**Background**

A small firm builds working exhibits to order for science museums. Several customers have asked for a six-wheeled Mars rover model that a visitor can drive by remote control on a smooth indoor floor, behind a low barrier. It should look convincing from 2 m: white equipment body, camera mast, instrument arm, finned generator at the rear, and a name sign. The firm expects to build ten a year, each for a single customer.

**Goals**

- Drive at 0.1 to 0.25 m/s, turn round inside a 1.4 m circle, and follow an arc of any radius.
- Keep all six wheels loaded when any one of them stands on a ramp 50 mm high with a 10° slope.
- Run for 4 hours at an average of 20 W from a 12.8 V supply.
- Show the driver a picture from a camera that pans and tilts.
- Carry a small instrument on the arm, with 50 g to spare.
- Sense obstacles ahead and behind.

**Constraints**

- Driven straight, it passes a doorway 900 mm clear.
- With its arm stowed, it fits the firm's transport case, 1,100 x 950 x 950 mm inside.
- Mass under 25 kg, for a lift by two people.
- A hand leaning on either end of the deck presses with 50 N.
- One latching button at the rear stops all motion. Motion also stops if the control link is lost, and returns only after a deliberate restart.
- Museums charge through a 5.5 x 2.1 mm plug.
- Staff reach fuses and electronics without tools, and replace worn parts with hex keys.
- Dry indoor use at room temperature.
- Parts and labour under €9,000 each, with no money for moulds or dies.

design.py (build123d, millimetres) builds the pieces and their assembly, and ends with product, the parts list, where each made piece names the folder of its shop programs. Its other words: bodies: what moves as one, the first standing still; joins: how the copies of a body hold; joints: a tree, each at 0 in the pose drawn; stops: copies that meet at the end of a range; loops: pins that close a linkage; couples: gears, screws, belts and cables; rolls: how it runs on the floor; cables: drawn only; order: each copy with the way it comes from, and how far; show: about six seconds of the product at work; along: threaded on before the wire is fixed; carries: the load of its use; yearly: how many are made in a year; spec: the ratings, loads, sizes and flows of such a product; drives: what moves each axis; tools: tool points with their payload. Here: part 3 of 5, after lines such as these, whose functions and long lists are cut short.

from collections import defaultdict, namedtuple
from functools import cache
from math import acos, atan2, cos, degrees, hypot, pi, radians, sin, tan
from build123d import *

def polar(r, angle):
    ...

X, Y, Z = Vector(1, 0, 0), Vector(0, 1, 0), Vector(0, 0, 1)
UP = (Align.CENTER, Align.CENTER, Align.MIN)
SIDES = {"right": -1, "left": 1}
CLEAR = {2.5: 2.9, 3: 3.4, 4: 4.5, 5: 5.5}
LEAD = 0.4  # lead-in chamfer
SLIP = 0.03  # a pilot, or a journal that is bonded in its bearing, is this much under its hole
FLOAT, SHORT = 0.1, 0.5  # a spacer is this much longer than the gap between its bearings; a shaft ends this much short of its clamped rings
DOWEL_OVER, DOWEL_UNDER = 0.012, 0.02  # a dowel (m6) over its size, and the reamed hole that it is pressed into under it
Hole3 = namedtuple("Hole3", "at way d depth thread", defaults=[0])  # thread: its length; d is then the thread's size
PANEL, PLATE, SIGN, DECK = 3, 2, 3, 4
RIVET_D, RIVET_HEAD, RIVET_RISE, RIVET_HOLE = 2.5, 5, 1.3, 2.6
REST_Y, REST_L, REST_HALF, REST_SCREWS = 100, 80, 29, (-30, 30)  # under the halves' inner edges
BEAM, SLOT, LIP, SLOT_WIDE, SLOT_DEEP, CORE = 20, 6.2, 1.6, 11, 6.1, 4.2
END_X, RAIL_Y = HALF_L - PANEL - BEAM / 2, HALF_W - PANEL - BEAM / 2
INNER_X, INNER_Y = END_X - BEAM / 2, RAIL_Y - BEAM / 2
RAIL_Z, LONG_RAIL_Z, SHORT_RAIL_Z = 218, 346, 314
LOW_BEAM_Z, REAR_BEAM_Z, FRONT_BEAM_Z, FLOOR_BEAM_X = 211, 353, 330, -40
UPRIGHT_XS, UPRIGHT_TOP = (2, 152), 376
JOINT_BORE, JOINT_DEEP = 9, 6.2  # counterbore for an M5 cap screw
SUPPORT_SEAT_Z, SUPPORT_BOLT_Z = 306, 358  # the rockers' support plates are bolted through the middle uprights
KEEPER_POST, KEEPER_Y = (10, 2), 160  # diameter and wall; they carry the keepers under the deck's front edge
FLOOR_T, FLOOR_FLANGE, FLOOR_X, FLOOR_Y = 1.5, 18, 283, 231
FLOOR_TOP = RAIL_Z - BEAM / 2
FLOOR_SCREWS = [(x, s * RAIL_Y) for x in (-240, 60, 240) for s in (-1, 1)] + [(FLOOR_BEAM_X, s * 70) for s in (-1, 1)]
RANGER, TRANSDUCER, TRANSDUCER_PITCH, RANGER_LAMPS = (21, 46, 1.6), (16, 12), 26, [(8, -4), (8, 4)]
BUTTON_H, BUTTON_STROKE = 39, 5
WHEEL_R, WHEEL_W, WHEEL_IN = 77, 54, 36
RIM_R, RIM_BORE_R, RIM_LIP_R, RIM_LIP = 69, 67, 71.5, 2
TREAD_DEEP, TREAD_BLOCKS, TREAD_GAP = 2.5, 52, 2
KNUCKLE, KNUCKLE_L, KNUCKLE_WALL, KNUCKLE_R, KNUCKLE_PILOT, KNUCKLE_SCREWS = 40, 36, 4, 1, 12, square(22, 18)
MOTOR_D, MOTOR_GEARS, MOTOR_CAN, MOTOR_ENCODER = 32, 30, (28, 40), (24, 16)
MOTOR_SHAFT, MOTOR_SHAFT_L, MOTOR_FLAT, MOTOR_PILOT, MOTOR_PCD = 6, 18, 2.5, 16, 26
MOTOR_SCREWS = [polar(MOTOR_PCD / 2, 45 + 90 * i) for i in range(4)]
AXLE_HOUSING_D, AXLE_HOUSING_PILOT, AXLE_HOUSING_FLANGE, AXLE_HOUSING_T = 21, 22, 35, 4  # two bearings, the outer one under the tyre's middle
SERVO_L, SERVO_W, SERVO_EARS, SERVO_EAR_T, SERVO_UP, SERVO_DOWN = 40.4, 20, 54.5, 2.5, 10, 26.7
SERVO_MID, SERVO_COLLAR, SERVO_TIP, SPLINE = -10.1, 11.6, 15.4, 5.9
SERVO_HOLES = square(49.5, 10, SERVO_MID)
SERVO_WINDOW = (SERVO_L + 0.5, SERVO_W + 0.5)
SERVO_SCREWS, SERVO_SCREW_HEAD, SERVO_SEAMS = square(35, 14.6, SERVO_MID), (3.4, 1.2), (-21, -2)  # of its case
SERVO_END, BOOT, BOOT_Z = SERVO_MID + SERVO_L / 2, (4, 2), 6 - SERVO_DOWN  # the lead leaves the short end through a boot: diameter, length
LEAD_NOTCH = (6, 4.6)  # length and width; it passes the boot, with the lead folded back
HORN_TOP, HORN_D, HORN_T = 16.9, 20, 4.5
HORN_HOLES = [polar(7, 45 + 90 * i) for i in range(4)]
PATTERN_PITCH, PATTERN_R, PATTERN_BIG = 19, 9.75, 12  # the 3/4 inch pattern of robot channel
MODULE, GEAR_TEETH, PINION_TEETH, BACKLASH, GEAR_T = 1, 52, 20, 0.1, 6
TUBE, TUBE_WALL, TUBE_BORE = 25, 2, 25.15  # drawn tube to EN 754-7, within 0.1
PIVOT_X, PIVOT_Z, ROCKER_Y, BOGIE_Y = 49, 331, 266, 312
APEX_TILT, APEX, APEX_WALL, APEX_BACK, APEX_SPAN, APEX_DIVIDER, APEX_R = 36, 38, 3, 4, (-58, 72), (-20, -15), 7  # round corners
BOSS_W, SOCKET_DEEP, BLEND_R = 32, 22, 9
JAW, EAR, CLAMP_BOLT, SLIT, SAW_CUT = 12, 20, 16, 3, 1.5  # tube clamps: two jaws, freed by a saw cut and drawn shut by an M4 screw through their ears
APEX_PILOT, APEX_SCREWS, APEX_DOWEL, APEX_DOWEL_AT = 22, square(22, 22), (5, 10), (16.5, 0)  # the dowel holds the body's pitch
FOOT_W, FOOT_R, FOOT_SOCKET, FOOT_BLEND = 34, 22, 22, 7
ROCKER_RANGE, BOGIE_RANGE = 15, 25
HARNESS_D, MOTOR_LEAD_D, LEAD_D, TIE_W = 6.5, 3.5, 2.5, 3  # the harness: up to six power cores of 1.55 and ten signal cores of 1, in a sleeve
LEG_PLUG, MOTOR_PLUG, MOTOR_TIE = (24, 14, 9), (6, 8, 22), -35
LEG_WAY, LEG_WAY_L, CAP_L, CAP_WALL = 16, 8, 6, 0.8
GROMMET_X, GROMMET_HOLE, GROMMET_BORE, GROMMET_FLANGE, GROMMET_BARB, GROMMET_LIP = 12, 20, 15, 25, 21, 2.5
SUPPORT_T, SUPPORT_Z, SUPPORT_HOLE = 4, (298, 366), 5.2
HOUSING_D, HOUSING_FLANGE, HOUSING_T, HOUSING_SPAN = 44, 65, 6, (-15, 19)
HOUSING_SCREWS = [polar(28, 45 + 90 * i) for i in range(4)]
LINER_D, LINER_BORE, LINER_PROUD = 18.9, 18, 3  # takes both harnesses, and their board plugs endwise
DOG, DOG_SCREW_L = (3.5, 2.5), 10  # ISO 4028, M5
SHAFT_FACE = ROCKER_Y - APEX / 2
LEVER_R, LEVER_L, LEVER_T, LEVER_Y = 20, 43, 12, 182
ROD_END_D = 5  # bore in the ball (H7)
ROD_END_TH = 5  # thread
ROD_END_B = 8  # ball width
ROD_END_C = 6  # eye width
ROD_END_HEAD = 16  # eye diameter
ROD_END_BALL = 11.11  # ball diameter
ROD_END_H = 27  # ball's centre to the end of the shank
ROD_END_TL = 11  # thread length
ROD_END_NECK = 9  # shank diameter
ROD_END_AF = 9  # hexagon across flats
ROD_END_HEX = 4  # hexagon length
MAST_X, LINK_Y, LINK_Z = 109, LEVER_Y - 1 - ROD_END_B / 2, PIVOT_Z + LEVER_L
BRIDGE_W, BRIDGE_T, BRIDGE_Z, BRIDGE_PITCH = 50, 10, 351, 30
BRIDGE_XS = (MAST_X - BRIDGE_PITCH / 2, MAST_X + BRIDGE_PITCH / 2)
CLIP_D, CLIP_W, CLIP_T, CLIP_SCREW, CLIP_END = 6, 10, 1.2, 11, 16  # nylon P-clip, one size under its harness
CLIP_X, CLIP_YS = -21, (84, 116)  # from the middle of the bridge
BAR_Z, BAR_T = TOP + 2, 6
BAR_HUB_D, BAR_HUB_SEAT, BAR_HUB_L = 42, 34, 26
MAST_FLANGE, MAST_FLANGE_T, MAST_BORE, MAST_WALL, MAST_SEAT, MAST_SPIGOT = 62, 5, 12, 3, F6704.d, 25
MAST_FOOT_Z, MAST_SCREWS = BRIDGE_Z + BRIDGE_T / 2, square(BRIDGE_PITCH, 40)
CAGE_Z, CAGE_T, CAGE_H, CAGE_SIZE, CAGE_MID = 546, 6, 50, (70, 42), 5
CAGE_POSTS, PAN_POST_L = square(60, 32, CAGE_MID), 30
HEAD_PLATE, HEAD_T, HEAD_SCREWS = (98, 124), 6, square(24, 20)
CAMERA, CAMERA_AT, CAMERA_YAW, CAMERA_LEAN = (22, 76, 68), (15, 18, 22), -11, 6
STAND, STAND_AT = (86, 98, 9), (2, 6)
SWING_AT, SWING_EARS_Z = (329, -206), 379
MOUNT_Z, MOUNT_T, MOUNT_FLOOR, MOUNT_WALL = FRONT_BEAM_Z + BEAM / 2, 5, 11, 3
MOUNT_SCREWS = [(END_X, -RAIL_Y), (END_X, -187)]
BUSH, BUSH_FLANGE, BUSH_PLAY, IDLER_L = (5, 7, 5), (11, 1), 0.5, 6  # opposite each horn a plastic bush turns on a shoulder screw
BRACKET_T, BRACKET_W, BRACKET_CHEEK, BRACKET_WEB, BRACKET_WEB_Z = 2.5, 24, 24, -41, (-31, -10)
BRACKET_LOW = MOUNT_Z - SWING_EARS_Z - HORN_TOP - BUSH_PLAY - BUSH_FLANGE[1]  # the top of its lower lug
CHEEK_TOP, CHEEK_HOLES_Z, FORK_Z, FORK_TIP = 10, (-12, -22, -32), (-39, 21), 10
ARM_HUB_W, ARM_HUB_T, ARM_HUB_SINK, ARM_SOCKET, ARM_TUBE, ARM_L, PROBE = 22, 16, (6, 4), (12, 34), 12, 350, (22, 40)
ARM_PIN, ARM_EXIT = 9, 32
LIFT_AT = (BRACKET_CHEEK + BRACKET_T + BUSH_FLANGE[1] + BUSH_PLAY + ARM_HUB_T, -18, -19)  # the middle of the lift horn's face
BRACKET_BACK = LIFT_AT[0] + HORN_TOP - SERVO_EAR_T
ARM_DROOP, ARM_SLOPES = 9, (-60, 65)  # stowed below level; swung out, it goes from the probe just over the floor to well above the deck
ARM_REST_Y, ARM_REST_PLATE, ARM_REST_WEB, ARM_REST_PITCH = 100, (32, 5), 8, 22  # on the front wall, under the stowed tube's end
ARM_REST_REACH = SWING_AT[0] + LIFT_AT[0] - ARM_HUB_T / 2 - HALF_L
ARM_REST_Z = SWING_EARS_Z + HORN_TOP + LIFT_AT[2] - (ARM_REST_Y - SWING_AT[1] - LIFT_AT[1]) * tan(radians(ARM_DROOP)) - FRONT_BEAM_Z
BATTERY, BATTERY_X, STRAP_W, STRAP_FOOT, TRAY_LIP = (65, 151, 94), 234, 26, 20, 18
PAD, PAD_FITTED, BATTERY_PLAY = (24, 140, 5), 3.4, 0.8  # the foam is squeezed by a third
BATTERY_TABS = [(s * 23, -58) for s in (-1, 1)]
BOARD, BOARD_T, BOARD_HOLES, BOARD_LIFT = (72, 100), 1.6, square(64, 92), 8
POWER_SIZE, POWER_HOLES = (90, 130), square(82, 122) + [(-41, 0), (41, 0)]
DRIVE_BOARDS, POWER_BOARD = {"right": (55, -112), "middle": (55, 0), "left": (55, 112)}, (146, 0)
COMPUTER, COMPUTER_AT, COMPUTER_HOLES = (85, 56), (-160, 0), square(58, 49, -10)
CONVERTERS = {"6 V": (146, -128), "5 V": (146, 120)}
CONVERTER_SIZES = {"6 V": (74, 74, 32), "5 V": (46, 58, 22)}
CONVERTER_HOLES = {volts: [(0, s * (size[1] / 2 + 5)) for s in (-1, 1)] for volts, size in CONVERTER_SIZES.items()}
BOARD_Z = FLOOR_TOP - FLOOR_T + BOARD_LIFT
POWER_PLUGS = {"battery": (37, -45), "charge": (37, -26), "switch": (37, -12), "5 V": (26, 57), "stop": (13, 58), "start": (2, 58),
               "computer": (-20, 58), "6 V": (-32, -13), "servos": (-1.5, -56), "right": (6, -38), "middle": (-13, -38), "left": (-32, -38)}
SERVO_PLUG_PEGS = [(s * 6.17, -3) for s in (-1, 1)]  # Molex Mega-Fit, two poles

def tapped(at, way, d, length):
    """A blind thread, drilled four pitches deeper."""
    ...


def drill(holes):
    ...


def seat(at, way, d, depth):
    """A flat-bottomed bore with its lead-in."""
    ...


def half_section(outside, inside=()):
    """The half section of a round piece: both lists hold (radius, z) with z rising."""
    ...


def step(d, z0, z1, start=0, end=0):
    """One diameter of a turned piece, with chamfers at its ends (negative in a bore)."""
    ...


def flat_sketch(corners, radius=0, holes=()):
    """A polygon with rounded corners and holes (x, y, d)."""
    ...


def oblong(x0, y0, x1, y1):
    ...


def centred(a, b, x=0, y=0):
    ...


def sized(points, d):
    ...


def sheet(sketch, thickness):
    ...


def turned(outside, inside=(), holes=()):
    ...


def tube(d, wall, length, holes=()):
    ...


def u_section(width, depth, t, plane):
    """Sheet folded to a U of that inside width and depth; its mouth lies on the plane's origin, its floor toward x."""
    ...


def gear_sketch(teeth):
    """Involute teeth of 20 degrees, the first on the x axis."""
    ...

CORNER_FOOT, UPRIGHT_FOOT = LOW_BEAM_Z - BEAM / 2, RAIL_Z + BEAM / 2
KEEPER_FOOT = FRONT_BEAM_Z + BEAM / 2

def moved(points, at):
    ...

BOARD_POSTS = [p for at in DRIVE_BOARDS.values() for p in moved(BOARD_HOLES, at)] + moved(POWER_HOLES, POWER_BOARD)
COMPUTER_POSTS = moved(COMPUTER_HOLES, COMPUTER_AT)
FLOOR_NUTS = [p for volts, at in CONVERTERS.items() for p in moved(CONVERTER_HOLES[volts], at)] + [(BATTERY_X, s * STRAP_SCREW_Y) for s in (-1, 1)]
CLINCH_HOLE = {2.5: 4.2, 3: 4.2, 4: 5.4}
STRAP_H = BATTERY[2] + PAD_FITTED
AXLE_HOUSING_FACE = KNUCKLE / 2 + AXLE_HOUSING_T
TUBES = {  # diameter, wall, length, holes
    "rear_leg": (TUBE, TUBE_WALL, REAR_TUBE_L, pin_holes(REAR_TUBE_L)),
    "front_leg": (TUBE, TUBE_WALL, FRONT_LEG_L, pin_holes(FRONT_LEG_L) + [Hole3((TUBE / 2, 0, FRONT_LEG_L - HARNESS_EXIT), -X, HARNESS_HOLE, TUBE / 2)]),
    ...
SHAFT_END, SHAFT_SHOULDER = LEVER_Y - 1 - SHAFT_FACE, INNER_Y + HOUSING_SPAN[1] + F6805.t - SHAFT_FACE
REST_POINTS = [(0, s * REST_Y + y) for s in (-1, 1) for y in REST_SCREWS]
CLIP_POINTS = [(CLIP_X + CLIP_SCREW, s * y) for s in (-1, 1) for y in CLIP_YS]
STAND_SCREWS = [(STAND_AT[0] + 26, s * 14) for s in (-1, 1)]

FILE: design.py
# ---------------------------------------------------------------- arm

def make_arm_mount():
    """The origin lies under the swing axis, on the frame."""
    height = SWING_EARS_Z - MOUNT_Z
    x0, x1, far = SERVO_MID - SERVO_EARS / 2 - 2, SERVO_MID + SERVO_EARS / 2 + 2, SERVO_WINDOW[1] / 2 + MOUNT_WALL
    with BuildPart() as mount:
        with BuildSketch():
            Polygon((x0 - 3, -25), (x0 + 16, -25), (x1, -SERVO_W / 2), (x1, SERVO_W / 2), (x0 + 16, 26), (x0 - 3, 26), align=None)
        extrude(amount=MOUNT_T)
        with BuildSketch():  # the posts are tied by a wall on the far side
            Polygon((x0, -SERVO_W / 2), (x1, -SERVO_W / 2), (x1, SERVO_W / 2), (x1 - MOUNT_WALL, far), (x0, far), align=None)
        extrude(amount=height)
        with Locations((SERVO_MID, 0, MOUNT_FLOOR)):
            Box(*SERVO_WINDOW, height, align=UP, mode=Mode.SUBTRACT)
        with BuildSketch(Plane.YZ.offset(SERVO_END)):  # the lead comes down a slot with its servo, and is tucked out to the far side
            with Locations((-LEAD_NOTCH[1] / 2, height + BOOT_Z - LEAD_NOTCH[1] / 2)):
                Rectangle(LEAD_NOTCH[1], height, align=Align.MIN)
                Rectangle(SERVO_W, LEAD_NOTCH[1], align=Align.MIN)
        extrude(amount=x1 - SERVO_END, mode=Mode.SUBTRACT)
        drill([tapped((x, y, height), -Z, 3, 10) for x, y in SERVO_HOLES] + [Hole3((0, 0, 0), Z, 5, MOUNT_FLOOR)]  # for an M4 insert
              + [Hole3((x - SWING_AT[0], y - SWING_AT[1], 0), Z, CLEAR[d], MOUNT_T) for d, (x, y) in zip((5, 4), MOUNT_SCREWS)])
    return mount.part


BRACKET_BUSHES = [Hole3(Z * (BRACKET_LOW - BRACKET_T), Z, BUSH[1], BRACKET_T), Hole3(Vector(BRACKET_CHEEK, *LIFT_AT[1:]), X, BUSH[1], BRACKET_T)]


def make_arm_bracket():
    """Folded from one blank: one fork holds the swing servo between horn and idler, the other the arm. The origin lies on the swing horn."""
    t, (_, lift_y, lift_z), (low, high) = BRACKET_T, LIFT_AT, BRACKET_WEB_Z
    edge = BRACKET_WEB + 2 * t
    web = Plane(((BRACKET_CHEEK + BRACKET_BACK) / 2, edge + t, low), -Y, Z)
    pierced = moved([polar(PATTERN_R, 45 * i) for i in range(8)], LIFT_AT[1:]) + [(0, z) for z in CHEEK_HOLES_Z]
    with BuildPart() as bracket:
        extrude(u_section(-BRACKET_LOW, BRACKET_CHEEK, t, Plane((0, 0, BRACKET_LOW / 2), X, -Y)), amount=BRACKET_W / 2, both=True)
        with Locations((0, 0, 0), (0, 0, BRACKET_LOW - t)):
            Cylinder(BRACKET_W / 2, t, align=UP)
        extrude(u_section(BRACKET_BACK - BRACKET_CHEEK - 2 * t, 2 * t, t, web), amount=high - low, dir=Z)
        with BuildSketch(Plane.YZ.offset(BRACKET_CHEEK)):
            Polygon((edge, low), (-BRACKET_W / 2, FORK_Z[0]), (-BRACKET_W / 2, -2 * t), (edge + 3 * t, CHEEK_TOP), (edge, CHEEK_TOP), align=None)
        extrude(amount=t)
        with BuildSketch(Plane.YZ.offset(BRACKET_BACK - t)) as fork:  # the lift servo slides in sideways, with the arm on its horn
            Polygon((edge, low), *oblong(lift_y - FORK_TIP, FORK_Z[0], lift_y + FORK_TIP, FORK_Z[1])[:3], (edge, FORK_Z[1]), align=None)
            fillet(fork.vertices().sort_by_distance((edge, low))[1:], t)
            with Locations((lift_y, lift_z - SERVO_MID)):
                Rectangle(*SERVO_WINDOW[::-1], mode=Mode.SUBTRACT)
        extrude(amount=t)
        drill([Hole3((x, y, 0), Z, CLEAR[3], t) for x, y in HORN_HOLES] + [Hole3((BRACKET_CHEEK, y, z), X, CLEAR[3], t) for y, z in pierced]
              + [Hole3((BRACKET_BACK, lift_y + y, lift_z - z), -X, CLEAR[3], t) for z, y in SERVO_HOLES] + BRACKET_BUSHES)
    return bracket.part

def make_arm_rest():
    """The origin lies on the wall between its screws. The tube lies in a shallow seat, out of which it is lifted to swing."""
    wide, thick = ARM_REST_PLATE
    end, lip = ARM_REST_REACH + ARM_TUBE / 2 + 3, ARM_REST_Z - ARM_TUBE / 2 + 2
    with BuildPart() as rest:
        with BuildSketch(Plane.YZ):
            RectangleRounded(wide, BEAM, 3)
        extrude(amount=thick)
        with BuildSketch(Plane.XZ):
            Polygon((0, -BEAM / 2), (end, lip - ARM_TUBE), (end, lip), (ARM_REST_REACH, lip), (0, BEAM / 2), align=None)
        extrude(amount=ARM_REST_WEB / 2, both=True)
        with Locations(Pos(ARM_REST_REACH, 0, ARM_REST_Z) * Rot(90 - ARM_DROOP, 0, 0) * Pos(0, 1)):
            Cylinder(ARM_TUBE / 2 + 1, wide, mode=Mode.SUBTRACT)
        drill([Hole3((0, s * ARM_REST_PITCH / 2, 0), X, CLEAR[4], thick) for s in (-1, 1)])
    return rest.part


ARM_HUB_BORE = Hole3((ARM_SOCKET[1], 0, ARM_HUB_T / 2), -X, ARM_TUBE + 0.1, ARM_SOCKET[1] - ARM_SOCKET[0])
ARM_HUB_SINKS = [Hole3((x, y, ARM_HUB_T), -Z, *ARM_HUB_SINK) for x, y in HORN_HOLES]
ARM_HUB_SCREWS = [h._replace(d=CLEAR[3], depth=ARM_HUB_T) for h in ARM_HUB_SINKS]
ARM_HUB_HOLES = [tapped((0, 0, ARM_HUB_T), -Z, 4, 8), Hole3((ARM_SOCKET[0] + ARM_PIN, -ARM_HUB_W / 2, ARM_HUB_T / 2), Y, 3.1, ARM_HUB_W)]


def arm_hub_outline():
    with BuildSketch() as outline:
        Circle(ARM_HUB_W / 2)
        Rectangle(ARM_SOCKET[1], ARM_HUB_W, align=(Align.MIN, Align.CENTER))
    return outline.sketch


def make_arm_hub():
    with BuildPart() as hub:
        extrude(arm_hub_outline(), amount=ARM_HUB_T, dir=Z)
        seat(*ARM_HUB_BORE[:4])
        drill(ARM_HUB_SINKS + ARM_HUB_SCREWS + ARM_HUB_HOLES)
    return hub.part


def make_arm_tube():
    return tube(*TUBES["arm_tube"])


# ---------------------------------------------------------------- boards

def make_drive_board():
    return sheet(flat_sketch(centred(*BOARD), holes=sized(BOARD_HOLES, 3.2)), BOARD_T)


def make_power_board():
    return sheet(flat_sketch(centred(*POWER_SIZE), holes=sized(POWER_HOLES, 3.2) + sized(moved(SERVO_PLUG_PEGS, POWER_PLUGS["servos"]), 3)), BOARD_T)


# ---------------------------------------------------------------- bought parts

def hexagon(across_flats, z):
    with BuildSketch(Plane.XY.offset(z)) as outline:
        RegularPolygon(across_flats / 2, 6, major_radius=False)
    return outline.sketch


def shank(d, length):
    return [(d / 2 - 0.12 * d, -length), (d / 2, 0.12 * d - length), (d / 2, 0)]


def make_cap_screw(d, length):  # ISO 4762
    head, key = {2.5: (4.5, 2), 3: (5.5, 2.5), 4: (7, 3), 5: (8.5, 4)}[d]
    with BuildPart() as screw:
        revolve(half_section(shank(d, length) + step(head, 0, d, 0, 0.1 * d)), Axis.Z)
        extrude(hexagon(key, d), amount=-0.55 * d, mode=Mode.SUBTRACT)
    return screw.part


def make_button_screw(d, length):  # ISO 7380
    head, high, key = 1.9 * d, 0.55 * d, {3: 2, 4: 2.5, 5: 3}[d]
    with BuildPart() as screw:
        with BuildSketch(Plane.XZ):
            with BuildLine():
                Polyline((0.38 * d, high), (0, high), (0, -length), *shank(d, length), (head / 2, 0), (head / 2, 0.15 * high))
                RadiusArc((head / 2, 0.15 * high), (0.38 * d, high), -1.2 * d)
            make_face()
        revolve(axis=Axis.Z)
        extrude(hexagon(key, high), amount=-0.6 * high, mode=Mode.SUBTRACT)
    return screw.part


def make_set_screw(d, length):  # ISO 4026
    with BuildPart() as screw:
        revolve(half_section(shank(d, length)), Axis.Z)
        extrude(hexagon(d / 2, 0), amount=-0.4 * length, mode=Mode.SUBTRACT)
    return screw.part


def make_dog_point_screw():  # ISO 4028
    with BuildPart() as screw:
        revolve(half_section(step(DOG[0], -DOG_SCREW_L, DOG[1] - DOG_SCREW_L, 0.2) + step(5, DOG[1] - DOG_SCREW_L, 0)), Axis.Z)
        extrude(hexagon(2.5, 0), amount=-3, mode=Mode.SUBTRACT)
    return screw.part


def make_tapping_screw(length):  # ISO 7049, 2.9
    with BuildPart() as screw:
        revolve(half_section([(0.3, -length), (1.45, 2.3 - length), (1.45, 0), (2.75, 0), (2.75, 1.4), (1.8, 2.4)]), Axis.Z)
        with Locations((0, 0, 2.4)):
            Box(2.8, 0.6, 2.4, mode=Mode.SUBTRACT)
            Box(0.6, 2.8, 2.4, mode=Mode.SUBTRACT)
    return screw.part


def make_nut(d, flats, high, collar=0):  # ISO 4032, 4035 and, with its nylon collar, 10511
    with BuildPart() as nut:
        extrude(hexagon(flats, 0), amount=high)
        if collar:
            Cylinder(0.47 * flats, collar, align=UP)
        Cylinder(d / 2, 20, mode=Mode.SUBTRACT)
    return nut.part


def make_sleeve(bore, d, length):  # washers and clinch standoffs
    return tube(d, (d - bore) / 2, length)


def make_pin(d, length):  # dowels and disc magnets
    return turned(step(d, 0, length, 0.2, 0.2))


def make_dowel(d, length, over=DOWEL_OVER):  # ISO 8734, m6
    return make_pin(d + over, length)


def make_stud(d, length):
    return turned(step(d, -length, 0, 0.5, 0.5))


def make_clinch_nut():
    return turned(step(CLINCH_HOLE[4], -0.9, 0) + step(7.9, 0, 2), step(4, -0.9, 2))


def make_insert():
    return turned(step(5, -6, 0), step(4, -6, 0))


def make_shoulder_screw():  # 5 x 6, M4
    with BuildPart() as screw:
        revolve(half_section(step(4, -IDLER_L - 6, -IDLER_L, 0.4) + step(5, -IDLER_L, 0) + step(9, 0, 3, 0, 0.4)), Axis.Z)
        extrude(hexagon(3, 3), amount=-2, mode=Mode.SUBTRACT)
    return screw.part


def make_idler_bush():  # its flange seats on z = 0
    (bore, d, length), (flange, t) = BUSH, BUSH_FLANGE
    return turned(step(d, t - length, 0, 0.3) + step(flange, 0, t), step(bore + 0.05, t - length, t))


def make_standoff(length):
    with BuildPart() as standoff:
        extrude(hexagon(5.5, 0), amount=length)
        drill([Hole3((0, 0, 0), Z, 3, 8), Hole3((0, 0, length), -Z, 3, 8)])
    return standoff.part


def make_hammer_nut(d):  # for profile 20, slot 6; its shoulders lie on z = 0
    with BuildPart() as nut:
        with BuildSketch(Plane.YZ):
            Polygon((-5, 0), (-5, -2.1), (-4, -3.1), (4, -3.1), (5, -2.1), (5, 0), align=None)
        extrude(amount=2.9, both=True)
        for width, amount, mode in ((10, -3.1, Mode.INTERSECT), (5.8, 1.3, Mode.ADD)):
            with BuildSketch() as plan:
                Rectangle(5.8, width)
                fillet([v for v in plan.vertices() if v.X * v.Y > 0], 2.6)
            extrude(amount=amount, mode=mode)
        Cylinder(d / 2, 12, mode=Mode.SUBTRACT)
    return nut.part


def make_dummy_rivet():
    with BuildPart() as rivet:
        with BuildSketch(Plane.XZ):
            with BuildLine():
                Polyline((0, RIVET_RISE), (0, 0.5 - PANEL - PLATE), (RIVET_D / 2, 0.5 - PANEL - PLATE), (RIVET_D / 2, 0), (RIVET_HEAD / 2, 0))
                TangentArc((0, RIVET_RISE), (RIVET_HEAD / 2, 0), tangent=(1, 0))
            make_face()
        revolve(axis=Axis.Z)
    return rivet.part


def make_outer_ring(b):
    """The flange seats on z = 0."""
    return turned(step(b.D, b.t - b.B, 0, 0.2) + step(b.flange, 0, b.t), step(b.ring + 0.4, b.t - b.B, b.t))


def make_inner_ring(b):
    return turned(step(b.ring, b.t - b.B, b.t), step(b.d, b.t - b.B, b.t, -0.2, -0.2))


def make_rod_end_body():
    with BuildPart() as body:
        with Locations(Location((0, 0, 0), (90, 0, 0))):
            Cylinder(ROD_END_HEAD / 2, ROD_END_C)
        fillet(body.edges().filter_by(GeomType.CIRCLE), ROD_END_C * 0.15)
        with Locations((0, 0, -ROD_END_H)):
            Cylinder(ROD_END_NECK / 2, ROD_END_H - ROD_END_BALL / 4 - ROD_END_HEAD / 4, align=(Align.CENTER, Align.CENTER, Align.MIN))
        with BuildSketch(Plane.XY.offset(-ROD_END_H)):
            RegularPolygon(ROD_END_AF / 2, 6, major_radius=False)
        extrude(amount=ROD_END_HEX)
        with Locations((0, 0, -ROD_END_H)):
            Cylinder(ROD_END_TH / 2, ROD_END_TL, align=(Align.CENTER, Align.CENTER, Align.MIN), mode=Mode.SUBTRACT)  # tapped
        with Locations(Location((0, ROD_END_C / 2, 0), (90, 0, 0)), Location((0, -ROD_END_C / 2, 0), (90, 0, 0))):
            Cylinder(ROD_END_BALL * 0.35 + ROD_END_HEAD * 0.15, ROD_END_C * 0.1, mode=Mode.SUBTRACT)  # the race lies a little below the eye's faces
        Sphere(ROD_END_BALL / 2 + 0.03, mode=Mode.SUBTRACT)
    return body.part


def make_rod_end_ball():
    with BuildPart() as ball:
        Sphere(ROD_END_BALL / 2)
        Box(ROD_END_BALL, ROD_END_B, ROD_END_BALL, mode=Mode.INTERSECT)
        with Locations(Location((0, 0, 0), (90, 0, 0))):
            Cylinder(ROD_END_D / 2, ROD_END_B, mode=Mode.SUBTRACT)
    return ball.part


def make_shaft_liner():  # keeps the harness off the bore and its edges
    return turned(step(LINER_D, SHAFT_END - LINER_PROUD, APEX_BACK + LINER_PROUD), step(LINER_BORE, SHAFT_END - LINER_PROUD, APEX_BACK + LINER_PROUD))


def make_leg_bush():
    return turned(step(LEG_WAY - 0.1, -LEG_WAY_L, 0), step(LEG_WAY - 1.1, -LEG_WAY_L, 0))


def make_tube_cap(d, wall):  # its skirt springs into the bore
    skirt = d - 2 * wall + 0.4
    return turned(step(skirt, -CAP_L, 0, 0.4) + step(d - 1, 0, CAP_WALL),
                  [(skirt / 2 - CAP_WALL, -CAP_L), (skirt / 2 - CAP_WALL, 0), (0, 0), (0, CAP_WALL)])


def make_harness_clip():
    middle, legs = CLIP_D / 2 + CLIP_T, 2 * CLIP_T + 0.2
    with BuildPart() as clip:
        with BuildSketch(Plane.XZ):
            with Locations((0, middle)):
                Circle(middle)
            Rectangle(CLIP_END, legs, align=Align.MIN)
            with Locations((0, middle)):
                Circle(CLIP_D / 2, mode=Mode.SUBTRACT)
            with Locations((0, CLIP_T)):
                Rectangle(CLIP_END, 0.2, align=Align.MIN, mode=Mode.SUBTRACT)
        extrude(amount=CLIP_W / 2, both=True)
        drill([Hole3((CLIP_SCREW, 0, 0), Z, 4.4, legs)])
    return clip.part


def make_battery_pad():
    return sheet(flat_sketch(centred(*PAD[:2])), PAD[2])


def make_grommet():
    wall = -APEX_WALL
    return turned(step(GROMMET_BARB, wall - GROMMET_LIP, wall, 1.2) + step(GROMMET_HOLE, wall, 0) + step(GROMMET_FLANGE, 0, GROMMET_LIP, 0, 0.8),
                  step(GROMMET_BORE, wall - GROMMET_LIP, GROMMET_LIP, -0.6, -0.6))


def make_tyre():
    width, base = WHEEL_W - RIM_LIP, WHEEL_R - TREAD_DEEP
    pitch, row = 2 * pi * WHEEL_R / TREAD_BLOCKS, (width - TREAD_GAP) / 2
    with BuildPart() as tread:  # two rows of wedges that point at each other
        for s in (-1, 1):
            for shift, wide, narrow in ((0, row, 0), (0.5, 0, row)):
                (z0, z1), broad = (width / 2 + s * (TREAD_GAP / 2 + v) for v in (wide, narrow)), (pitch - 4) / 2 + 0.7
                with BuildSketch(Plane.YZ.offset(base - 2).rotated((0, 0, 360 / TREAD_BLOCKS * shift))):
                    Polygon(*[(-broad, z0), (broad, z0), (0.45, z1), (-0.45, z1)][::1 if z0 < z1 else -1], align=None)
                extrude(amount=TREAD_DEEP + 3)
        with BuildSketch(Plane.XZ) as crown:
            Polygon(*oblong(RIM_R, 0, WHEEL_R, width), align=None)
            fillet(crown.vertices().group_by(Axis.X)[-1], 4)
        revolve(axis=Axis.Z, mode=Mode.INTERSECT)
    with BuildPart() as tyre:
        revolve(half_section(step(2 * base, 0, width, 1.2, 1.2), step(2 * RIM_R, 0, width)), Axis.Z)
        with PolarLocations(0, TREAD_BLOCKS):
            add(tread.part)
    return tyre.part


def make_gearbox():
    with BuildPart() as gearbox:
        revolve(half_section(step(MOTOR_D, -MOTOR_GEARS, 0, 0.5, 0.5) + step(MOTOR_PILOT - 2 * SLIP, 0, 2)), Axis.Z)
        drill([Hole3((0, 0, 2), -Z, MOTOR_SHAFT + 0.06, 10)] + [Hole3((x, y, 0), -Z, 3, 5) for x, y in MOTOR_SCREWS])
    return gearbox.part


MOTOR_TAIL = -MOTOR_GEARS - MOTOR_CAN[1] - MOTOR_ENCODER[1]


def make_motor():
    can = MOTOR_TAIL + MOTOR_ENCODER[1]
    return turned(step(MOTOR_ENCODER[0], MOTOR_TAIL, can, 3) + step(MOTOR_CAN[0], can, -MOTOR_GEARS, 1))


def make_motor_shaft():
    with BuildPart() as shaft:
        revolve(half_section(step(MOTOR_SHAFT, -8, MOTOR_SHAFT_L, 0, 0.5)), Axis.Z)
        with Locations((MOTOR_FLAT + 1, 0, MOTOR_SHAFT_L - 12)):
            Box(2, MOTOR_SHAFT, 12, align=UP, mode=Mode.SUBTRACT)
    return shaft.part


def make_servo_case():
    with BuildPart() as case:
        with BuildSketch(Plane.XY.offset(-SERVO_DOWN)):
            with Locations((SERVO_MID, 0)):
                RectangleRounded(SERVO_L, SERVO_W, 1)
        extrude(amount=SERVO_DOWN + SERVO_UP)
        extrude(flat_sketch(centred(SERVO_EARS, SERVO_W - 1, SERVO_MID), 1.6, sized(SERVO_HOLES, 3.4)), amount=SERVO_EAR_T, dir=Z)
        for x, d in ((0, 13), (-8, 10)):
            with Locations((x, 0, SERVO_UP)):
                Cylinder(d / 2, SERVO_COLLAR - SERVO_UP, align=UP)
        with Locations(Plane((SERVO_END, 0, BOOT_Z), z_dir=X)):
            Cylinder(BOOT[0] / 2, BOOT[1], align=UP)
        for z in SERVO_SEAMS:
            with BuildSketch(Plane.XY.offset(z)):
                with Locations((SERVO_MID, 0)):
                    Rectangle(SERVO_L + 1, SERVO_W + 1)
                    RectangleRounded(SERVO_L - 0.6, SERVO_W - 0.6, 1, mode=Mode.SUBTRACT)
            extrude(amount=0.4, mode=Mode.SUBTRACT)
        drill([Hole3((0, 0, SERVO_COLLAR), -Z, SPLINE + 0.1, 4)] + [Hole3((x, y, -SERVO_DOWN), Z, *SERVO_SCREW_HEAD) for x, y in SERVO_SCREWS])
    return case.part


def make_servo_screw():  # only its head is drawn
    with BuildPart() as screw:
        Cylinder(SERVO_SCREW_HEAD[0] / 2 - 0.1, SERVO_SCREW_HEAD[1], align=UP)
        Box(2, 0.5, 1.2, mode=Mode.SUBTRACT)
        Box(0.5, 2, 1.2, mode=Mode.SUBTRACT)
    return screw.part


def spline_sketch(play):
    return flat_sketch([polar(SPLINE / 2 - 0.3 * (i % 2) + play, 7.2 * i) for i in range(50)])


def make_servo_output():
    with BuildPart() as output:
        with Locations((0, 0, SERVO_COLLAR - 4)):
            Cylinder(SPLINE / 2, 4.3, align=UP)
        extrude(Pos(0, 0, SERVO_COLLAR) * spline_sketch(-0.02), amount=SERVO_TIP - SERVO_COLLAR, dir=Z)
        drill([Hole3((0, 0, SERVO_TIP), -Z, 3, 5)])
    return output.part


def make_servo_horn():
    # The disc is drawn in one with the spline that it is screwed to
    return turned(step(SPLINE, SERVO_COLLAR - 4, HORN_TOP - HORN_T) + step(HORN_D, HORN_TOP - HORN_T, HORN_TOP),
                  holes=[Hole3((x, y, HORN_TOP), -Z, 3, HORN_T) for x, y in HORN_HOLES])


PINION_SPAN = (SERVO_COLLAR + 0.5, SERVO_COLLAR + 6)


def make_pinion():
    with BuildPart() as pinion:
        extrude(Pos(0, 0, PINION_SPAN[0]) * gear_sketch(PINION_TEETH), amount=PINION_SPAN[1] - PINION_SPAN[0], dir=Z)
        extrude(spline_sketch(0), amount=SERVO_TIP, dir=Z, mode=Mode.SUBTRACT)
        Cylinder(1.6, 40, mode=Mode.SUBTRACT)
    return pinion.part


def make_ranger():
    with BuildPart() as ranger:
        extrude(flat_sketch(centred(*RANGER[:2]), 6), amount=RANGER[2], dir=Z)
        with Locations(*[(0, s * TRANSDUCER_PITCH / 2, RANGER[2]) for s in (-1, 1)]):
            Cylinder(TRANSDUCER[0] / 2, TRANSDUCER[1], align=UP)
            with Locations((0, 0, TRANSDUCER[1] - 3)):
                Cylinder(TRANSDUCER[0] / 2 - 1.5, 3, align=UP, mode=Mode.SUBTRACT)
    return ranger.part


def make_ranger_lamp():
    return turned(step(2.5, 0, 2, 0, 0.6))


def make_button_body():
    return turned(step(22, -13, 0) + step(29.5, 0, 11, 0, 1), [(0, -13), (0, -1), (9.2, -1), (9.2, 11)])


def make_button_head():
    with BuildPart() as head:
        revolve(half_section(step(18, 10, 20) + step(30, 20, BUTTON_H, 1)), Axis.Z)
        fillet(head.edges().group_by(Axis.Z)[-1], 9.5)
    return head.part


def make_button_nut():
    return turned(step(29, -8, -2), step(22, -8, -2))


def make_button_contacts():
    with BuildPart() as contacts:
        with Locations((0, 0, -16)):
            Box(29.5, 29.5, 6)
        with Locations((0, 0, -33)):
            Box(10, 38, 28)
    return contacts.part


def make_main_switch():
    with BuildPart() as switch:
        with Locations((0, 0, -10)):
            Box(16, 28, 20)
        Cylinder(6, 11, align=UP)
        with Locations(Pos(0, 0, 9) * Rot(-10, 0, 0)):
            Cone(2, 2.8, 16, align=UP)
        with Locations((0, -9, -24), (0, 9, -24)):
            Box(6.3, 0.8, 8)
    return switch.part


def make_start_button_body():
    with BuildPart() as body:
        revolve(half_section(step(10, -18, -12) + step(12, -12, 0) + step(14, 0, 1.5, 0, 0.8), [(0, -18), (0, -2.6), (4.6, -2.6), (4.6, 1.5)]), Axis.Z)
        with Locations((-2.5, 0, -20.5), (2.5, 0, -20.5)):  # solder tabs
            Box(0.5, 2.2, 5)
    return body.part


def make_start_button():
    return turned(step(9, -1, 1.8, 0, 0.25))


def make_charge_socket():
    return turned(step(6.5, -13, -8) + step(8, -8, 0) + step(10, 0, 2), [(0, -13), (0, -7), (2.8, -7), (2.8, 2)])


CAMERA_PLACE = Pos(*CAMERA_AT) * Rot(0, 0, CAMERA_YAW) * Rot(0, CAMERA_LEAN, 0)


def make_camera():
    deep, wide, high = CAMERA
    with BuildPart() as camera:
        Box(deep, wide, high, align=UP)
        fillet(camera.edges(), 4)
        with Locations((0, -wide / 2 + 24, high - 1)):  # aerial
            Cone(7, 6, 22, align=UP)
        with Locations(Plane((deep / 2, 0, high - 14), z_dir=X)):  # lens
            Cylinder(8, 2, align=UP)
            with Locations((0, 0, 0.5)):
                Cylinder(5, 2, align=UP, mode=Mode.SUBTRACT)
        drill([Hole3((deep / 2, 0, high / 2), -X, 5, 1)] + [Hole3((deep / 2, s * 4, high / 2 - 7), -X, 2, 1) for s in (-1, 1)])
        with Locations((deep / 2, 24, high - 16)):  # the lamps' window
            Box(1, 16, 2, mode=Mode.SUBTRACT)
        with BuildSketch(Plane.YZ.offset(deep / 2 - 6)):  # the seam of its shells
            with Locations((0, high / 2)):
                Rectangle(wide + 1, high)
                RectangleRounded(wide - 1, high - 1, 3.5, mode=Mode.SUBTRACT)
        extrude(amount=0.5, mode=Mode.SUBTRACT)
        with Locations(*[(-2, s * wide / 2, 12 + 8 * i) for s in (-1, 1) for i in range(5)]):  # vents
            Box(10, 1.6, 1.5, mode=Mode.SUBTRACT)
    return camera.part


def make_camera_lens():
    return turned(step(10, 0, 1.5, 0, 0.8))


def make_camera_stand():
    with BuildPart() as stand:
        for z, inset in ((0, 0), (STAND[2] / 2, 1.5), (STAND[2], 9)):
            with BuildSketch(Plane.XY.offset(z)):
                with Locations(STAND_AT):
                    Ellipse(STAND[0] / 2 - inset, STAND[1] / 2 - inset)
        loft()
        with Locations(CAMERA_PLACE):
            Cylinder(6, CAMERA_AT[2] - 3, align=(Align.CENTER, Align.CENTER, Align.MAX))
        drill([Hole3((x, y, 0), Z, 7, 3) for x, y in HEAD_SCREWS] + [Hole3((x, y, 0), Z, 3, 5) for x, y in STAND_SCREWS])
    return stand.part


def make_probe():
    return turned(step(ARM_TUBE - 2.1, -14, 0, LEAD) + step(PROBE[0], 0, PROBE[1], 2, 1),
                  [(0, -14), (0, PROBE[1] - 4), (6, PROBE[1] - 4), (8, PROBE[1])])


def make_battery():
    with BuildPart() as battery:
        Box(*BATTERY, align=UP)
        fillet(battery.edges().filter_by(Axis.Z), 4)
        chamfer(battery.edges().group_by(Axis.Z)[-1] + battery.edges().group_by(Axis.Z)[0], 1.5)
        with Locations(*[(x, y, BATTERY[2]) for x, y in BATTERY_TABS]):  # 6.3 mm tabs
            Box(6.3, 0.8, 7, align=UP)
    return battery.part


def make_converter(volts):
    long, wide, high = CONVERTER_SIZES[volts]
    with BuildPart() as converter:
        extrude(flat_sketch(centred(20, wide + 22), 4, sized(CONVERTER_HOLES[volts], CLEAR[4])), amount=3, dir=Z)
        Box(long, wide, high, align=UP)
        with Locations((0, 0, high)):
            with GridLocations(6, 0, long // 6 - 1, 1):
                Box(3, wide, 6, mode=Mode.SUBTRACT)
    return converter.part


def make_computer():  # Raspberry Pi B outline
    with BuildPart() as computer:
        extrude(flat_sketch(centred(*COMPUTER), 3, sized(COMPUTER_HOLES, 2.7)), amount=BOARD_T, dir=Z)
        for x, y, size in ((35, -19, (17, 14, 16)), (35, -1, (17, 14, 16)), (33, 18, (21, 16, 13.5)), (-12, 2, (15, 15, 8)),
                           (-10, 24.5, (50, 5, 8.5)), (-31, -25, (9, 7, 3))):
            with Locations((x, y, BOARD_T)):
                Box(*size, align=UP)
    return computer.part


def make_leg_plug():  # the socket, which is stuck on, and its latched plug are drawn as one
    with BuildPart() as plug:
        Box(*LEG_PLUG, align=UP)
        with Locations((7.5, 0, LEG_PLUG[2])):  # latch
            Box(7, 4, 2, align=UP)
    return plug.part


def band(cables, width, thick, around=TUBE):
    """A loop round a tube and the cables (x, y, d) that lie along it."""
    with BuildPart() as loop:
        for grow, mode in ((thick, Mode.ADD), (0, Mode.SUBTRACT)):
            with BuildSketch():
                Circle(around / 2 + grow)
                reach = max(hypot(x, y) + d / 2 for x, y, d in cables) + 0.3
                half = max(abs(y) + d / 2 for x, y, d in cables) + 0.3
                with Locations((reach / 2 + grow / 2, 0)):
                    RectangleRounded(reach + grow, 2 * (half + grow), 1.2 + grow)
            extrude(amount=width / 2, both=True, mode=mode)
    return loop.part


HARNESS_OFF = (TUBE + HARNESS_D) / 2 + 0.3
MAST_LEADS = [(TUBE / 2 + LEAD_D / 2 + 0.3, (LEAD_D + 0.2) * i, LEAD_D) for i in (-1, 0, 1)]


MOTOR_LEAD_OFF = (MOTOR_CAN[0] + MOTOR_PLUG[0]) / 2
AXLE_LEAD_OFF, AXLE_TIE = (KNUCKLE_L + MOTOR_LEAD_D) / 2 + 0.3, AXLE_HOUSING_FACE - TIE_W / 2


def make_cable_tie(around=TUBE, leads=((HARNESS_OFF, 0, HARNESS_D),)):
    with BuildPart() as tie:
        add(band(leads, TIE_W, 1, around))
        with Locations(Rot(0, 0, 90) * Pos(around / 2 + 2, 0, 0)):  # its lock
            Box(3.5, 4.5, 4.5)
    return tie.part


def make_motor_tie():
    return make_cable_tie(MOTOR_CAN[0], [(MOTOR_LEAD_OFF, 0, MOTOR_LEAD_D)])


def make_axle_tie():  # round the axle housing's flange; it keeps a corner's motor lead on the wheel's side, away from the channel
    return make_cable_tie(AXLE_HOUSING_FLANGE, [(AXLE_LEAD_OFF, 0, MOTOR_LEAD_D)])


def make_mast_tie():
    return make_cable_tie(TUBE, MAST_LEADS)


POST_LEAD_OFF = CAGE_SIZE[0] / 2 - CAGE_MID + CAGE_POSTS[0][0] + LEAD_D / 2 + 0.3  # just clear of the plates' edge


def make_post_tie():
    return make_cable_tie(6.36, [(POST_LEAD_OFF, 0, LEAD_D)])


def make_stand_tie():
    x, top = HEAD_PLATE[0] / 2, HEAD_T + STAND[2]
    with BuildPart() as tie:
        with BuildSketch(Plane.XZ):
            inside = Polygon((-x, 0), (x, 0), (x, HEAD_T), (STAND_AT[0] + 29, top), (STAND_AT[0] - 29, top), (-x, HEAD_T), align=None)
            offset(amount=1)
            add(inside, mode=Mode.SUBTRACT)
        extrude(amount=TIE_W / 2, both=True)
        with Locations((8 - x, 0, -2)):  # its lock
            Box(4.5, 4.5, 3.5)
    return tie.part


PLUG_LEAD_Z = LEG_PLUG[2] + MOTOR_LEAD_D / 2 + 0.2


def make_plug_tie():
    """Round the foot's boss and its plug; it grips the bogie's leads on the plug's back, so that no pull reaches their crimps."""
    back, top = -BOSS_W / 2 - EAR, PLUG_LEAD_Z + MOTOR_LEAD_D / 2
    half = [(FOOT_W / 2, back), (FOOT_W / 2, 0), (LEG_PLUG[1] / 2 - 1, top)]
    with BuildPart() as tie:
        with BuildSketch(Plane.YZ):
            inside = Polygon(*half, *[(-y, z) for y, z in half[::-1]], align=None)
            offset(amount=1)
            add(inside, mode=Mode.SUBTRACT)
        extrude(amount=TIE_W / 2, both=True)
        with Locations((0, 0, back - 2)):  # its lock
            Box(4.5, 4.5, 3.5)
    return tie.part


def make_motor_plug():
    with BuildPart() as plug:
        Box(*MOTOR_PLUG, align=(Align.CENTER, Align.CENTER, Align.MAX))
        with Locations((MOTOR_PLUG[0] / 2, 0, -8)):  # latch
            Box(2, 3, 8)
    return plug.part


def make_mast_tape():
    return band(MAST_LEADS, 18, 0.5)


# ---------------------------------------------------------------- where each copy goes, and in which order

# Screws in metal threads get medium threadlocker, unless they have a lock nut or pass through ABS; it is not listed as a join
places, bodies, joins = defaultdict(list), defaultdict(list, body=[]), []
joints, loops, couples, stops, drives, cables, wheels = [], [], [], [], [], [], []
HOME, FLIP = Location(), Rot(180, 0, 0)


def frame(origin, z=Z, x=None):
    return Location(Plane(origin, x_dir=x, z_dir=z))


def spot(at, *point):
    return (at * Pos(*point)).position


def aim(at, way=Z):
    return spot(at, way) - at.position


def listed(vector):
    return [round(v, 3) for v in Vector(vector)]


def place(piece, body, at):
    places[piece].append(at)
    bodies[body].append(name := f"{piece}-{len(places[piece])}")
    return name


def put(copies, way=None, travel=60, **more):
    copies = [copies] if isinstance(copies, str) else list(copies)
    return [{"put": copies, **({"from": listed(way), "travel": travel} if way else {}), **more}]


def group(name, steps, way=None, travel=60, **more):
    return [{"group": name, "steps": steps}] + put("@" + name, way, travel, **more)


def fit(piece, body, frames, travel=30, join=None):
    """Copies that go in along their own z, one step for each direction."""
    ways = defaultdict(list)
    for at in frames:
        ways[tuple(listed(aim(at)))].append(name := place(piece, body, at))
        if join:
            joins.append([name, *join])
    return [s for way, copies in ways.items() for s in put(copies, way, travel)]


def screws(kind, d, length, body, frames):
    return fit(f"{kind} screw M{d}x{length}", body, frames, length + 6)


def grid(at, points, z=0, flip=False):
    return [at * Pos(x, y, z) * (FLIP if flip else HOME) for x, y in points]


def bolt(d, length, body, at, grip, kind="Cap", room=12):
    """A screw through a grip, with a lock nut behind it."""
    return screws(kind, d, length, body, [at]) + fit(f"Lock nut M{d}", body, [at * Pos(0, 0, -grip) * FLIP], room)


def bearing(name, at, outer, inner):
    """outer, inner: the body that carries each ring."""
    rings = [place(f"Bearing {name} {ring} ring", body, at) for ring, body in (("outer", outer), ("inner", inner))]
    return rings, put(rings, aim(at), 15)


def seated(rings, housing, shaft):
    """Each outer ring is pressed in by its flange; the shaft slides into the inner rings, so that no press force passes the balls."""
    for outer, inner in rings:
        joins.extend([[outer, housing, "press"], [inner, shaft, "glue"]])


def bonded(rings, housing):
    """A pair with a spacer: the outer rings slide into their seats, and the compound sets where the inner rings have put them."""
    joins.extend([outer, housing, "glue"] for outer, _ in rings)


def hammer_nuts(d, spots):
    """spots: the point on the profile's face, its normal and the slot's direction."""
    steps = []
    for point, out, slot in spots:
        name = place(f"Hammer nut M{d}", "body", frame(Vector(point) - out * LIP, out, slot))
        steps += put(name, out, 15, turn={"at": listed(point), "axis": listed(out), "angle": 90})
    return steps


def hinge(name, on, moves, at, axis, swing=None, **more):
    joints.append({"name": name, "type": "hinge", "on": on, "moves": moves, "at": listed(at), "axis": listed(axis),
                   **({"range": list(swing)} if swing else {}), **more})


def cable(d, finish, *through):
    """through: (body, point) or (body, point, direction)."""
    cables.append({"d": d, "finish": finish, "through": [[p[0], listed(p[1]), *[listed(Vector(w).normalized()) for w in p[2:]]] for p in through]})


def servo(at, fixed, turning, output="Servo horn", kind="Servo"):
    """A servo's case, its disc horn or bare spline, and the screws of its case."""
    return ([place(f"{kind} case", fixed, at), place(output, turning, at)]
            + [place(f"{kind} screw", fixed, screw) for screw in grid(at, SERVO_SCREWS, -SERVO_DOWN)])


def tied(piece, body, at, to):
    joins.append([tie := place(piece, body, at), to, "tie"])
    return put(tie, in_place="tied")


def latest(piece):
    return f"{piece}-{len(places[piece])}"


def servo_drive(joint, unit, speed=45):
    drives.append({"joint": joint, "by": unit[:2], "rated": 0.65, "peak": 2, "speed": speed})


def frame_steps():
    joint = lambda point, out: frame(Vector(point) + out * (BEAM / 2 - JOINT_DEEP), out)
    joint_screws = lambda *frames: screws("Cap", 5, 25, "body", frames)
    cross = [(-END_X, LOW_BEAM_Z), (-END_X, REAR_BEAM_Z), (FLOOR_BEAM_X, RAIL_Z), (END_X, LOW_BEAM_Z), (END_X, FRONT_BEAM_Z)]
    steps = []
    for side, s in SIDES.items():
        y = s * RAIL_Y
        own = put(place("Bottom rail", "body", frame((-INNER_X, y, RAIL_Z), X, Y)))
        own += fit("Middle upright", "body", [Pos(x, y, UPRIGHT_FOOT) for x in UPRIGHT_XS])
        own += joint_screws(*[joint((x, y, RAIL_Z), -Z) for x in UPRIGHT_XS])
        own += put(place("Long rail", "body", frame((-INNER_X, y, LONG_RAIL_Z), X, Y)), -X)
        own += put(place("Short rail", "body", frame((UPRIGHT_XS[1] + BEAM / 2, y, SHORT_RAIL_Z), X, Y)), X)
        own += (put(place("Rear upright", "body", Pos(-END_X, y, CORNER_FOOT)), -X)
                + put(place("Front upright", "body", Pos(END_X, y, CORNER_FOOT)), X))
        own += joint_screws(joint((UPRIGHT_XS[0], y, LONG_RAIL_Z), X), joint((UPRIGHT_XS[1], y, SHORT_RAIL_Z), -X),
                            *[joint((-END_X, y, z), -X) for z in (RAIL_Z, LONG_RAIL_Z)], *[joint((END_X, y, z), X) for z in (RAIL_Z, SHORT_RAIL_Z)])
        own += screws("Cap", 5, 12, "body", [Pos(x, y, UPRIGHT_TOP) for x in (-END_X, *UPRIGHT_XS)])  # keepers for the deck's magnets
        steps += group(f"{side} frame", own, Y * s)
        if s < 0:
            steps += fit("Cross beam", "body", [frame((x, -INNER_Y, z), Y, X) for x, z in cross])
        steps += joint_screws(*[joint((x, y, z), Y * s) for x, z in cross])
    posts = grid(HOME, [(END_X, s * KEEPER_Y) for s in (-1, 1)], KEEPER_FOOT)
    return (steps + hammer_nuts(5, [(at.position, Z, Y) for at in posts]) + fit("Keeper post", "body", posts)
            + screws("Cap", 5, 40, "body", [at * Pos(0, 0, UPRIGHT_TOP - KEEPER_FOOT) for at in posts]))

def rocker_bearing_steps(side, s):
    """Support plate, housing, shaft, lever and link of one side."""
    rocker, link, out = f"{side} rocker", f"{side} link", Y * s
    axis = lambda y, x=X: frame((PIVOT_X, s * y, PIVOT_Z), out, x)
    steps = put(place("Support plate", "body", frame((0, s * (INNER_Y - SUPPORT_T / 2) + SUPPORT_T / 2, 0), -Y, X)))
    steps += put(housing := place("Bearing housing", "body", axis(INNER_Y)), out)
    steps += screws("Cap", 4, 10, "body", grid(axis(INNER_Y - SUPPORT_T), HOUSING_SCREWS, flip=True))
    (a, first), (b, second) = (bearing("6805", at, "body", rocker)
                               for at in (axis(INNER_Y + HOUSING_SPAN[1]), axis(INNER_Y + HOUSING_SPAN[0]) * FLIP))
    flange = axis(SHAFT_FACE, aim(apex_frame(0), X))
    shaft = place("Rocker shaft", rocker, flange)
    pinned = put(shaft) + fit("Apex dowel", rocker, [flange * Pos(*APEX_DOWEL_AT, APEX_BACK - SHORT - APEX_DOWEL[1])], 15, (shaft, "press"))
    seated([a, b], housing, shaft)
    lever = axis(LEVER_Y, X * -s)
    steps += first + second + group(shaft, pinned, out, 90) + put(place("Lever", rocker, lever), -out, 30)
    steps += fit("Shaft liner", rocker, [axis(SHAFT_FACE)], 90, (shaft, "glue"))
    steps += fit("Dog point screw", rocker, [lever * frame((k * LEVER_R, 0, LEVER_T / 2), X * k) for k in (-1, 1)], 16)
    near, far = Vector(PIVOT_X, s * LINK_Y, LINK_Z), Vector(MAST_X, s * LINK_Y, LINK_Z)
    eyes = [frame(near, -X, Z), frame(far, X, Y)]
    pairs = [[place("Rod end", link, at), place("Rod end ball", body, at)] for at, body in zip(eyes, (rocker, "bar"))]
    own = put(pairs[0]) + fit("Stud M5x25", link, [frame((near + far) / 2 + X * 12.5, X)])
    own += (fit("Thin nut M5", link, [frame(near + X * ROD_END_H, X)]) + fit("Thin nut M5", link, [frame(far - X * (ROD_END_H + 2.5), X)])
            + put(pairs[1], X, 20))
    steps += fit("Washer M5", rocker, [frame((PIVOT_X, s * LEVER_Y, LINK_Z), -out)]) + group(link, own, -out, 30)
    steps += screws("Cap", 5, 20, rocker, [frame(near - out * (ROD_END_B / 2), -out)])
    hinge(rocker, "body", rocker, (PIVOT_X, s * INNER_Y, PIVOT_Z), Y, (-ROCKER_RANGE, ROCKER_RANGE), holds_by="load")
    joints.append({"name": link, "type": "ball", "on": rocker, "moves": link, "at": listed(near), "axis": [1, 0, 0],
                   "range": {"tilt": [-18, 18], "lean": [-18, 18], "turn": [-3, 3]}})
    loops.append({"between": [link, "bar"], "at": listed(far), "axis": [0, 0, 1], "type": "ball"})
    return steps


def bridge_steps():
    """Both rocker bearings, the bridge between them, the mast's foot and the differential bar."""
    steps = []
    for side, s in SIDES.items():
        steps += group(f"{side} rocker bearing", rocker_bearing_steps(side, s), Y * s)
        if s < 0:
            steps += put(place("Bridge", "body", Pos(MAST_X, 0, BRIDGE_Z)), Y)
        steps += screws("Cap", 5, 16, "body", [frame((x, s * INNER_Y, BRIDGE_Z), Y * s) for x in BRIDGE_XS])
    base = Pos(MAST_X, 0, MAST_FOOT_Z)
    steps += put(foot := place("Mast foot", "body", base), Z) + screws("Button", 4, 16, "body", grid(base, MAST_SCREWS, MAST_FLANGE_T))
    steps += (fit("Deck rest", "body", grid(base, [(0, s * REST_Y) for s in (-1, 1)]))
              + screws("Button", 4, 8, "body", grid(base, REST_POINTS, FLOOR_T)))
    steps += fit("Harness clip", "body", grid(base, [(CLIP_X, y) for _, y in CLIP_POINTS], -BRIDGE_T, flip=True))
    steps += screws("Button", 4, 8, "body", grid(base, CLIP_POINTS, -BRIDGE_T - 2 * CLIP_T - 0.2, flip=True))
    bar, hub = (place(piece, "bar", Pos(MAST_X, 0, BAR_Z)) for piece in ("Differential bar", "Bar hub"))
    a, first = bearing("6704", Pos(MAST_X, 0, BAR_Z + BAR_T), "bar", "body")
    b, second = bearing("6804", Pos(MAST_X, 0, BAR_Z - BAR_HUB_L) * FLIP, "bar", "body")
    seated([a, b], hub, foot)
    joins.append([hub, bar, "glue"])
    pins = [Pos(MAST_X, s * LINK_Y, LINK_Z) for s in (-1, 1)]
    steps += fit("Link post", "bar", [at * Pos(0, 0, ROD_END_B / 2) for at in pins])
    steps += group("bar", put(bar) + put(hub, -Z, 20) + first + second, Z, 80)
    steps += screws("Cap", 5, 25, "bar", [at * FLIP * Pos(0, 0, ROD_END_B / 2) for at in pins])
    hinge("differential", "body", "bar", (MAST_X, 0, BAR_Z), Z, (-3.6, 3.6), holds_by="load")
    bolts = lambda z: [frame((x, s * (INNER_Y + BEAM - JOINT_DEEP), z), Y * s) for s in (-1, 1) for x in UPRIGHT_XS]
    nuts = [at * Pos(0, 0, JOINT_DEEP - BEAM - SUPPORT_T) * FLIP for z in (SUPPORT_SEAT_Z, SUPPORT_BOLT_Z) for at in bolts(z)]
    return (screws("Cap", 5, 25, "body", bolts(SUPPORT_SEAT_Z)) + group("bridge", steps, Z, 120)
            + screws("Cap", 5, 25, "body", bolts(SUPPORT_BOLT_Z)) + fit("Lock nut M5", "body", nuts, 12))


BATTERY_FRAME = Pos(BATTERY_X, 0, FLOOR_TOP + FLOOR_T)


def floor_steps():
    top, under = Pos(0, 0, FLOOR_TOP), Pos(0, 0, FLOOR_TOP - FLOOR_T)
    steps = put(floor := place("Floor", "body", top))
    steps += (fit("Standoff M3x8", "body", grid(under, BOARD_POSTS), 15, (floor, "press"))
              + fit("Standoff M2.5x8", "body", grid(under, COMPUTER_POSTS), 15, (floor, "press")))
    steps += fit("Clinch nut M4", "body", grid(under, FLOOR_NUTS, flip=True), 15, (floor, "press"))
    steps += (fit("Drive board", "body", [Pos(*at, BOARD_Z) for at in DRIVE_BOARDS.values()])
              + fit("Power board", "body", [Pos(*POWER_BOARD, BOARD_Z)]))
    steps += fit("Computer", "body", [Pos(*COMPUTER_AT, BOARD_Z)])
    steps += (screws("Button", 3, 6, "body", grid(HOME, BOARD_POSTS, BOARD_Z + BOARD_T))
              + screws("Cap", 2.5, 6, "body", grid(HOME, COMPUTER_POSTS, BOARD_Z + BOARD_T)))
    for volts, at in CONVERTERS.items():
        steps += fit(f"Converter {volts}", "body", [top * Pos(*at)])
        steps += screws("Button", 4, 8, "body", grid(top * Pos(*at), CONVERTER_HOLES[volts], 3))
    steps += fit("Battery tray", "body", [top * Pos(BATTERY_X, 0)]) + fit("Battery", "body", [BATTERY_FRAME])
    padded = put(strap := place("Battery strap", "body", BATTERY_FRAME))
    padded += fit("Battery pad", "body", [BATTERY_FRAME * Pos(0, 0, STRAP_H) * FLIP], 110, (strap, "glue"))
    steps += group("battery strap", padded, Z, 110)
    steps += screws("Button", 4, 8, "body", grid(top, FLOOR_NUTS[-2:], 2 * FLOOR_T))
    nuts = hammer_nuts(4, [((x, y, FLOOR_TOP), -Z, X if abs(y) == RAIL_Y else Y) for x, y in FLOOR_SCREWS])
    return nuts + group("floor", steps, -Z, 130) + screws("Button", 4, 6, "body", grid(under, FLOOR_SCREWS, flip=True))
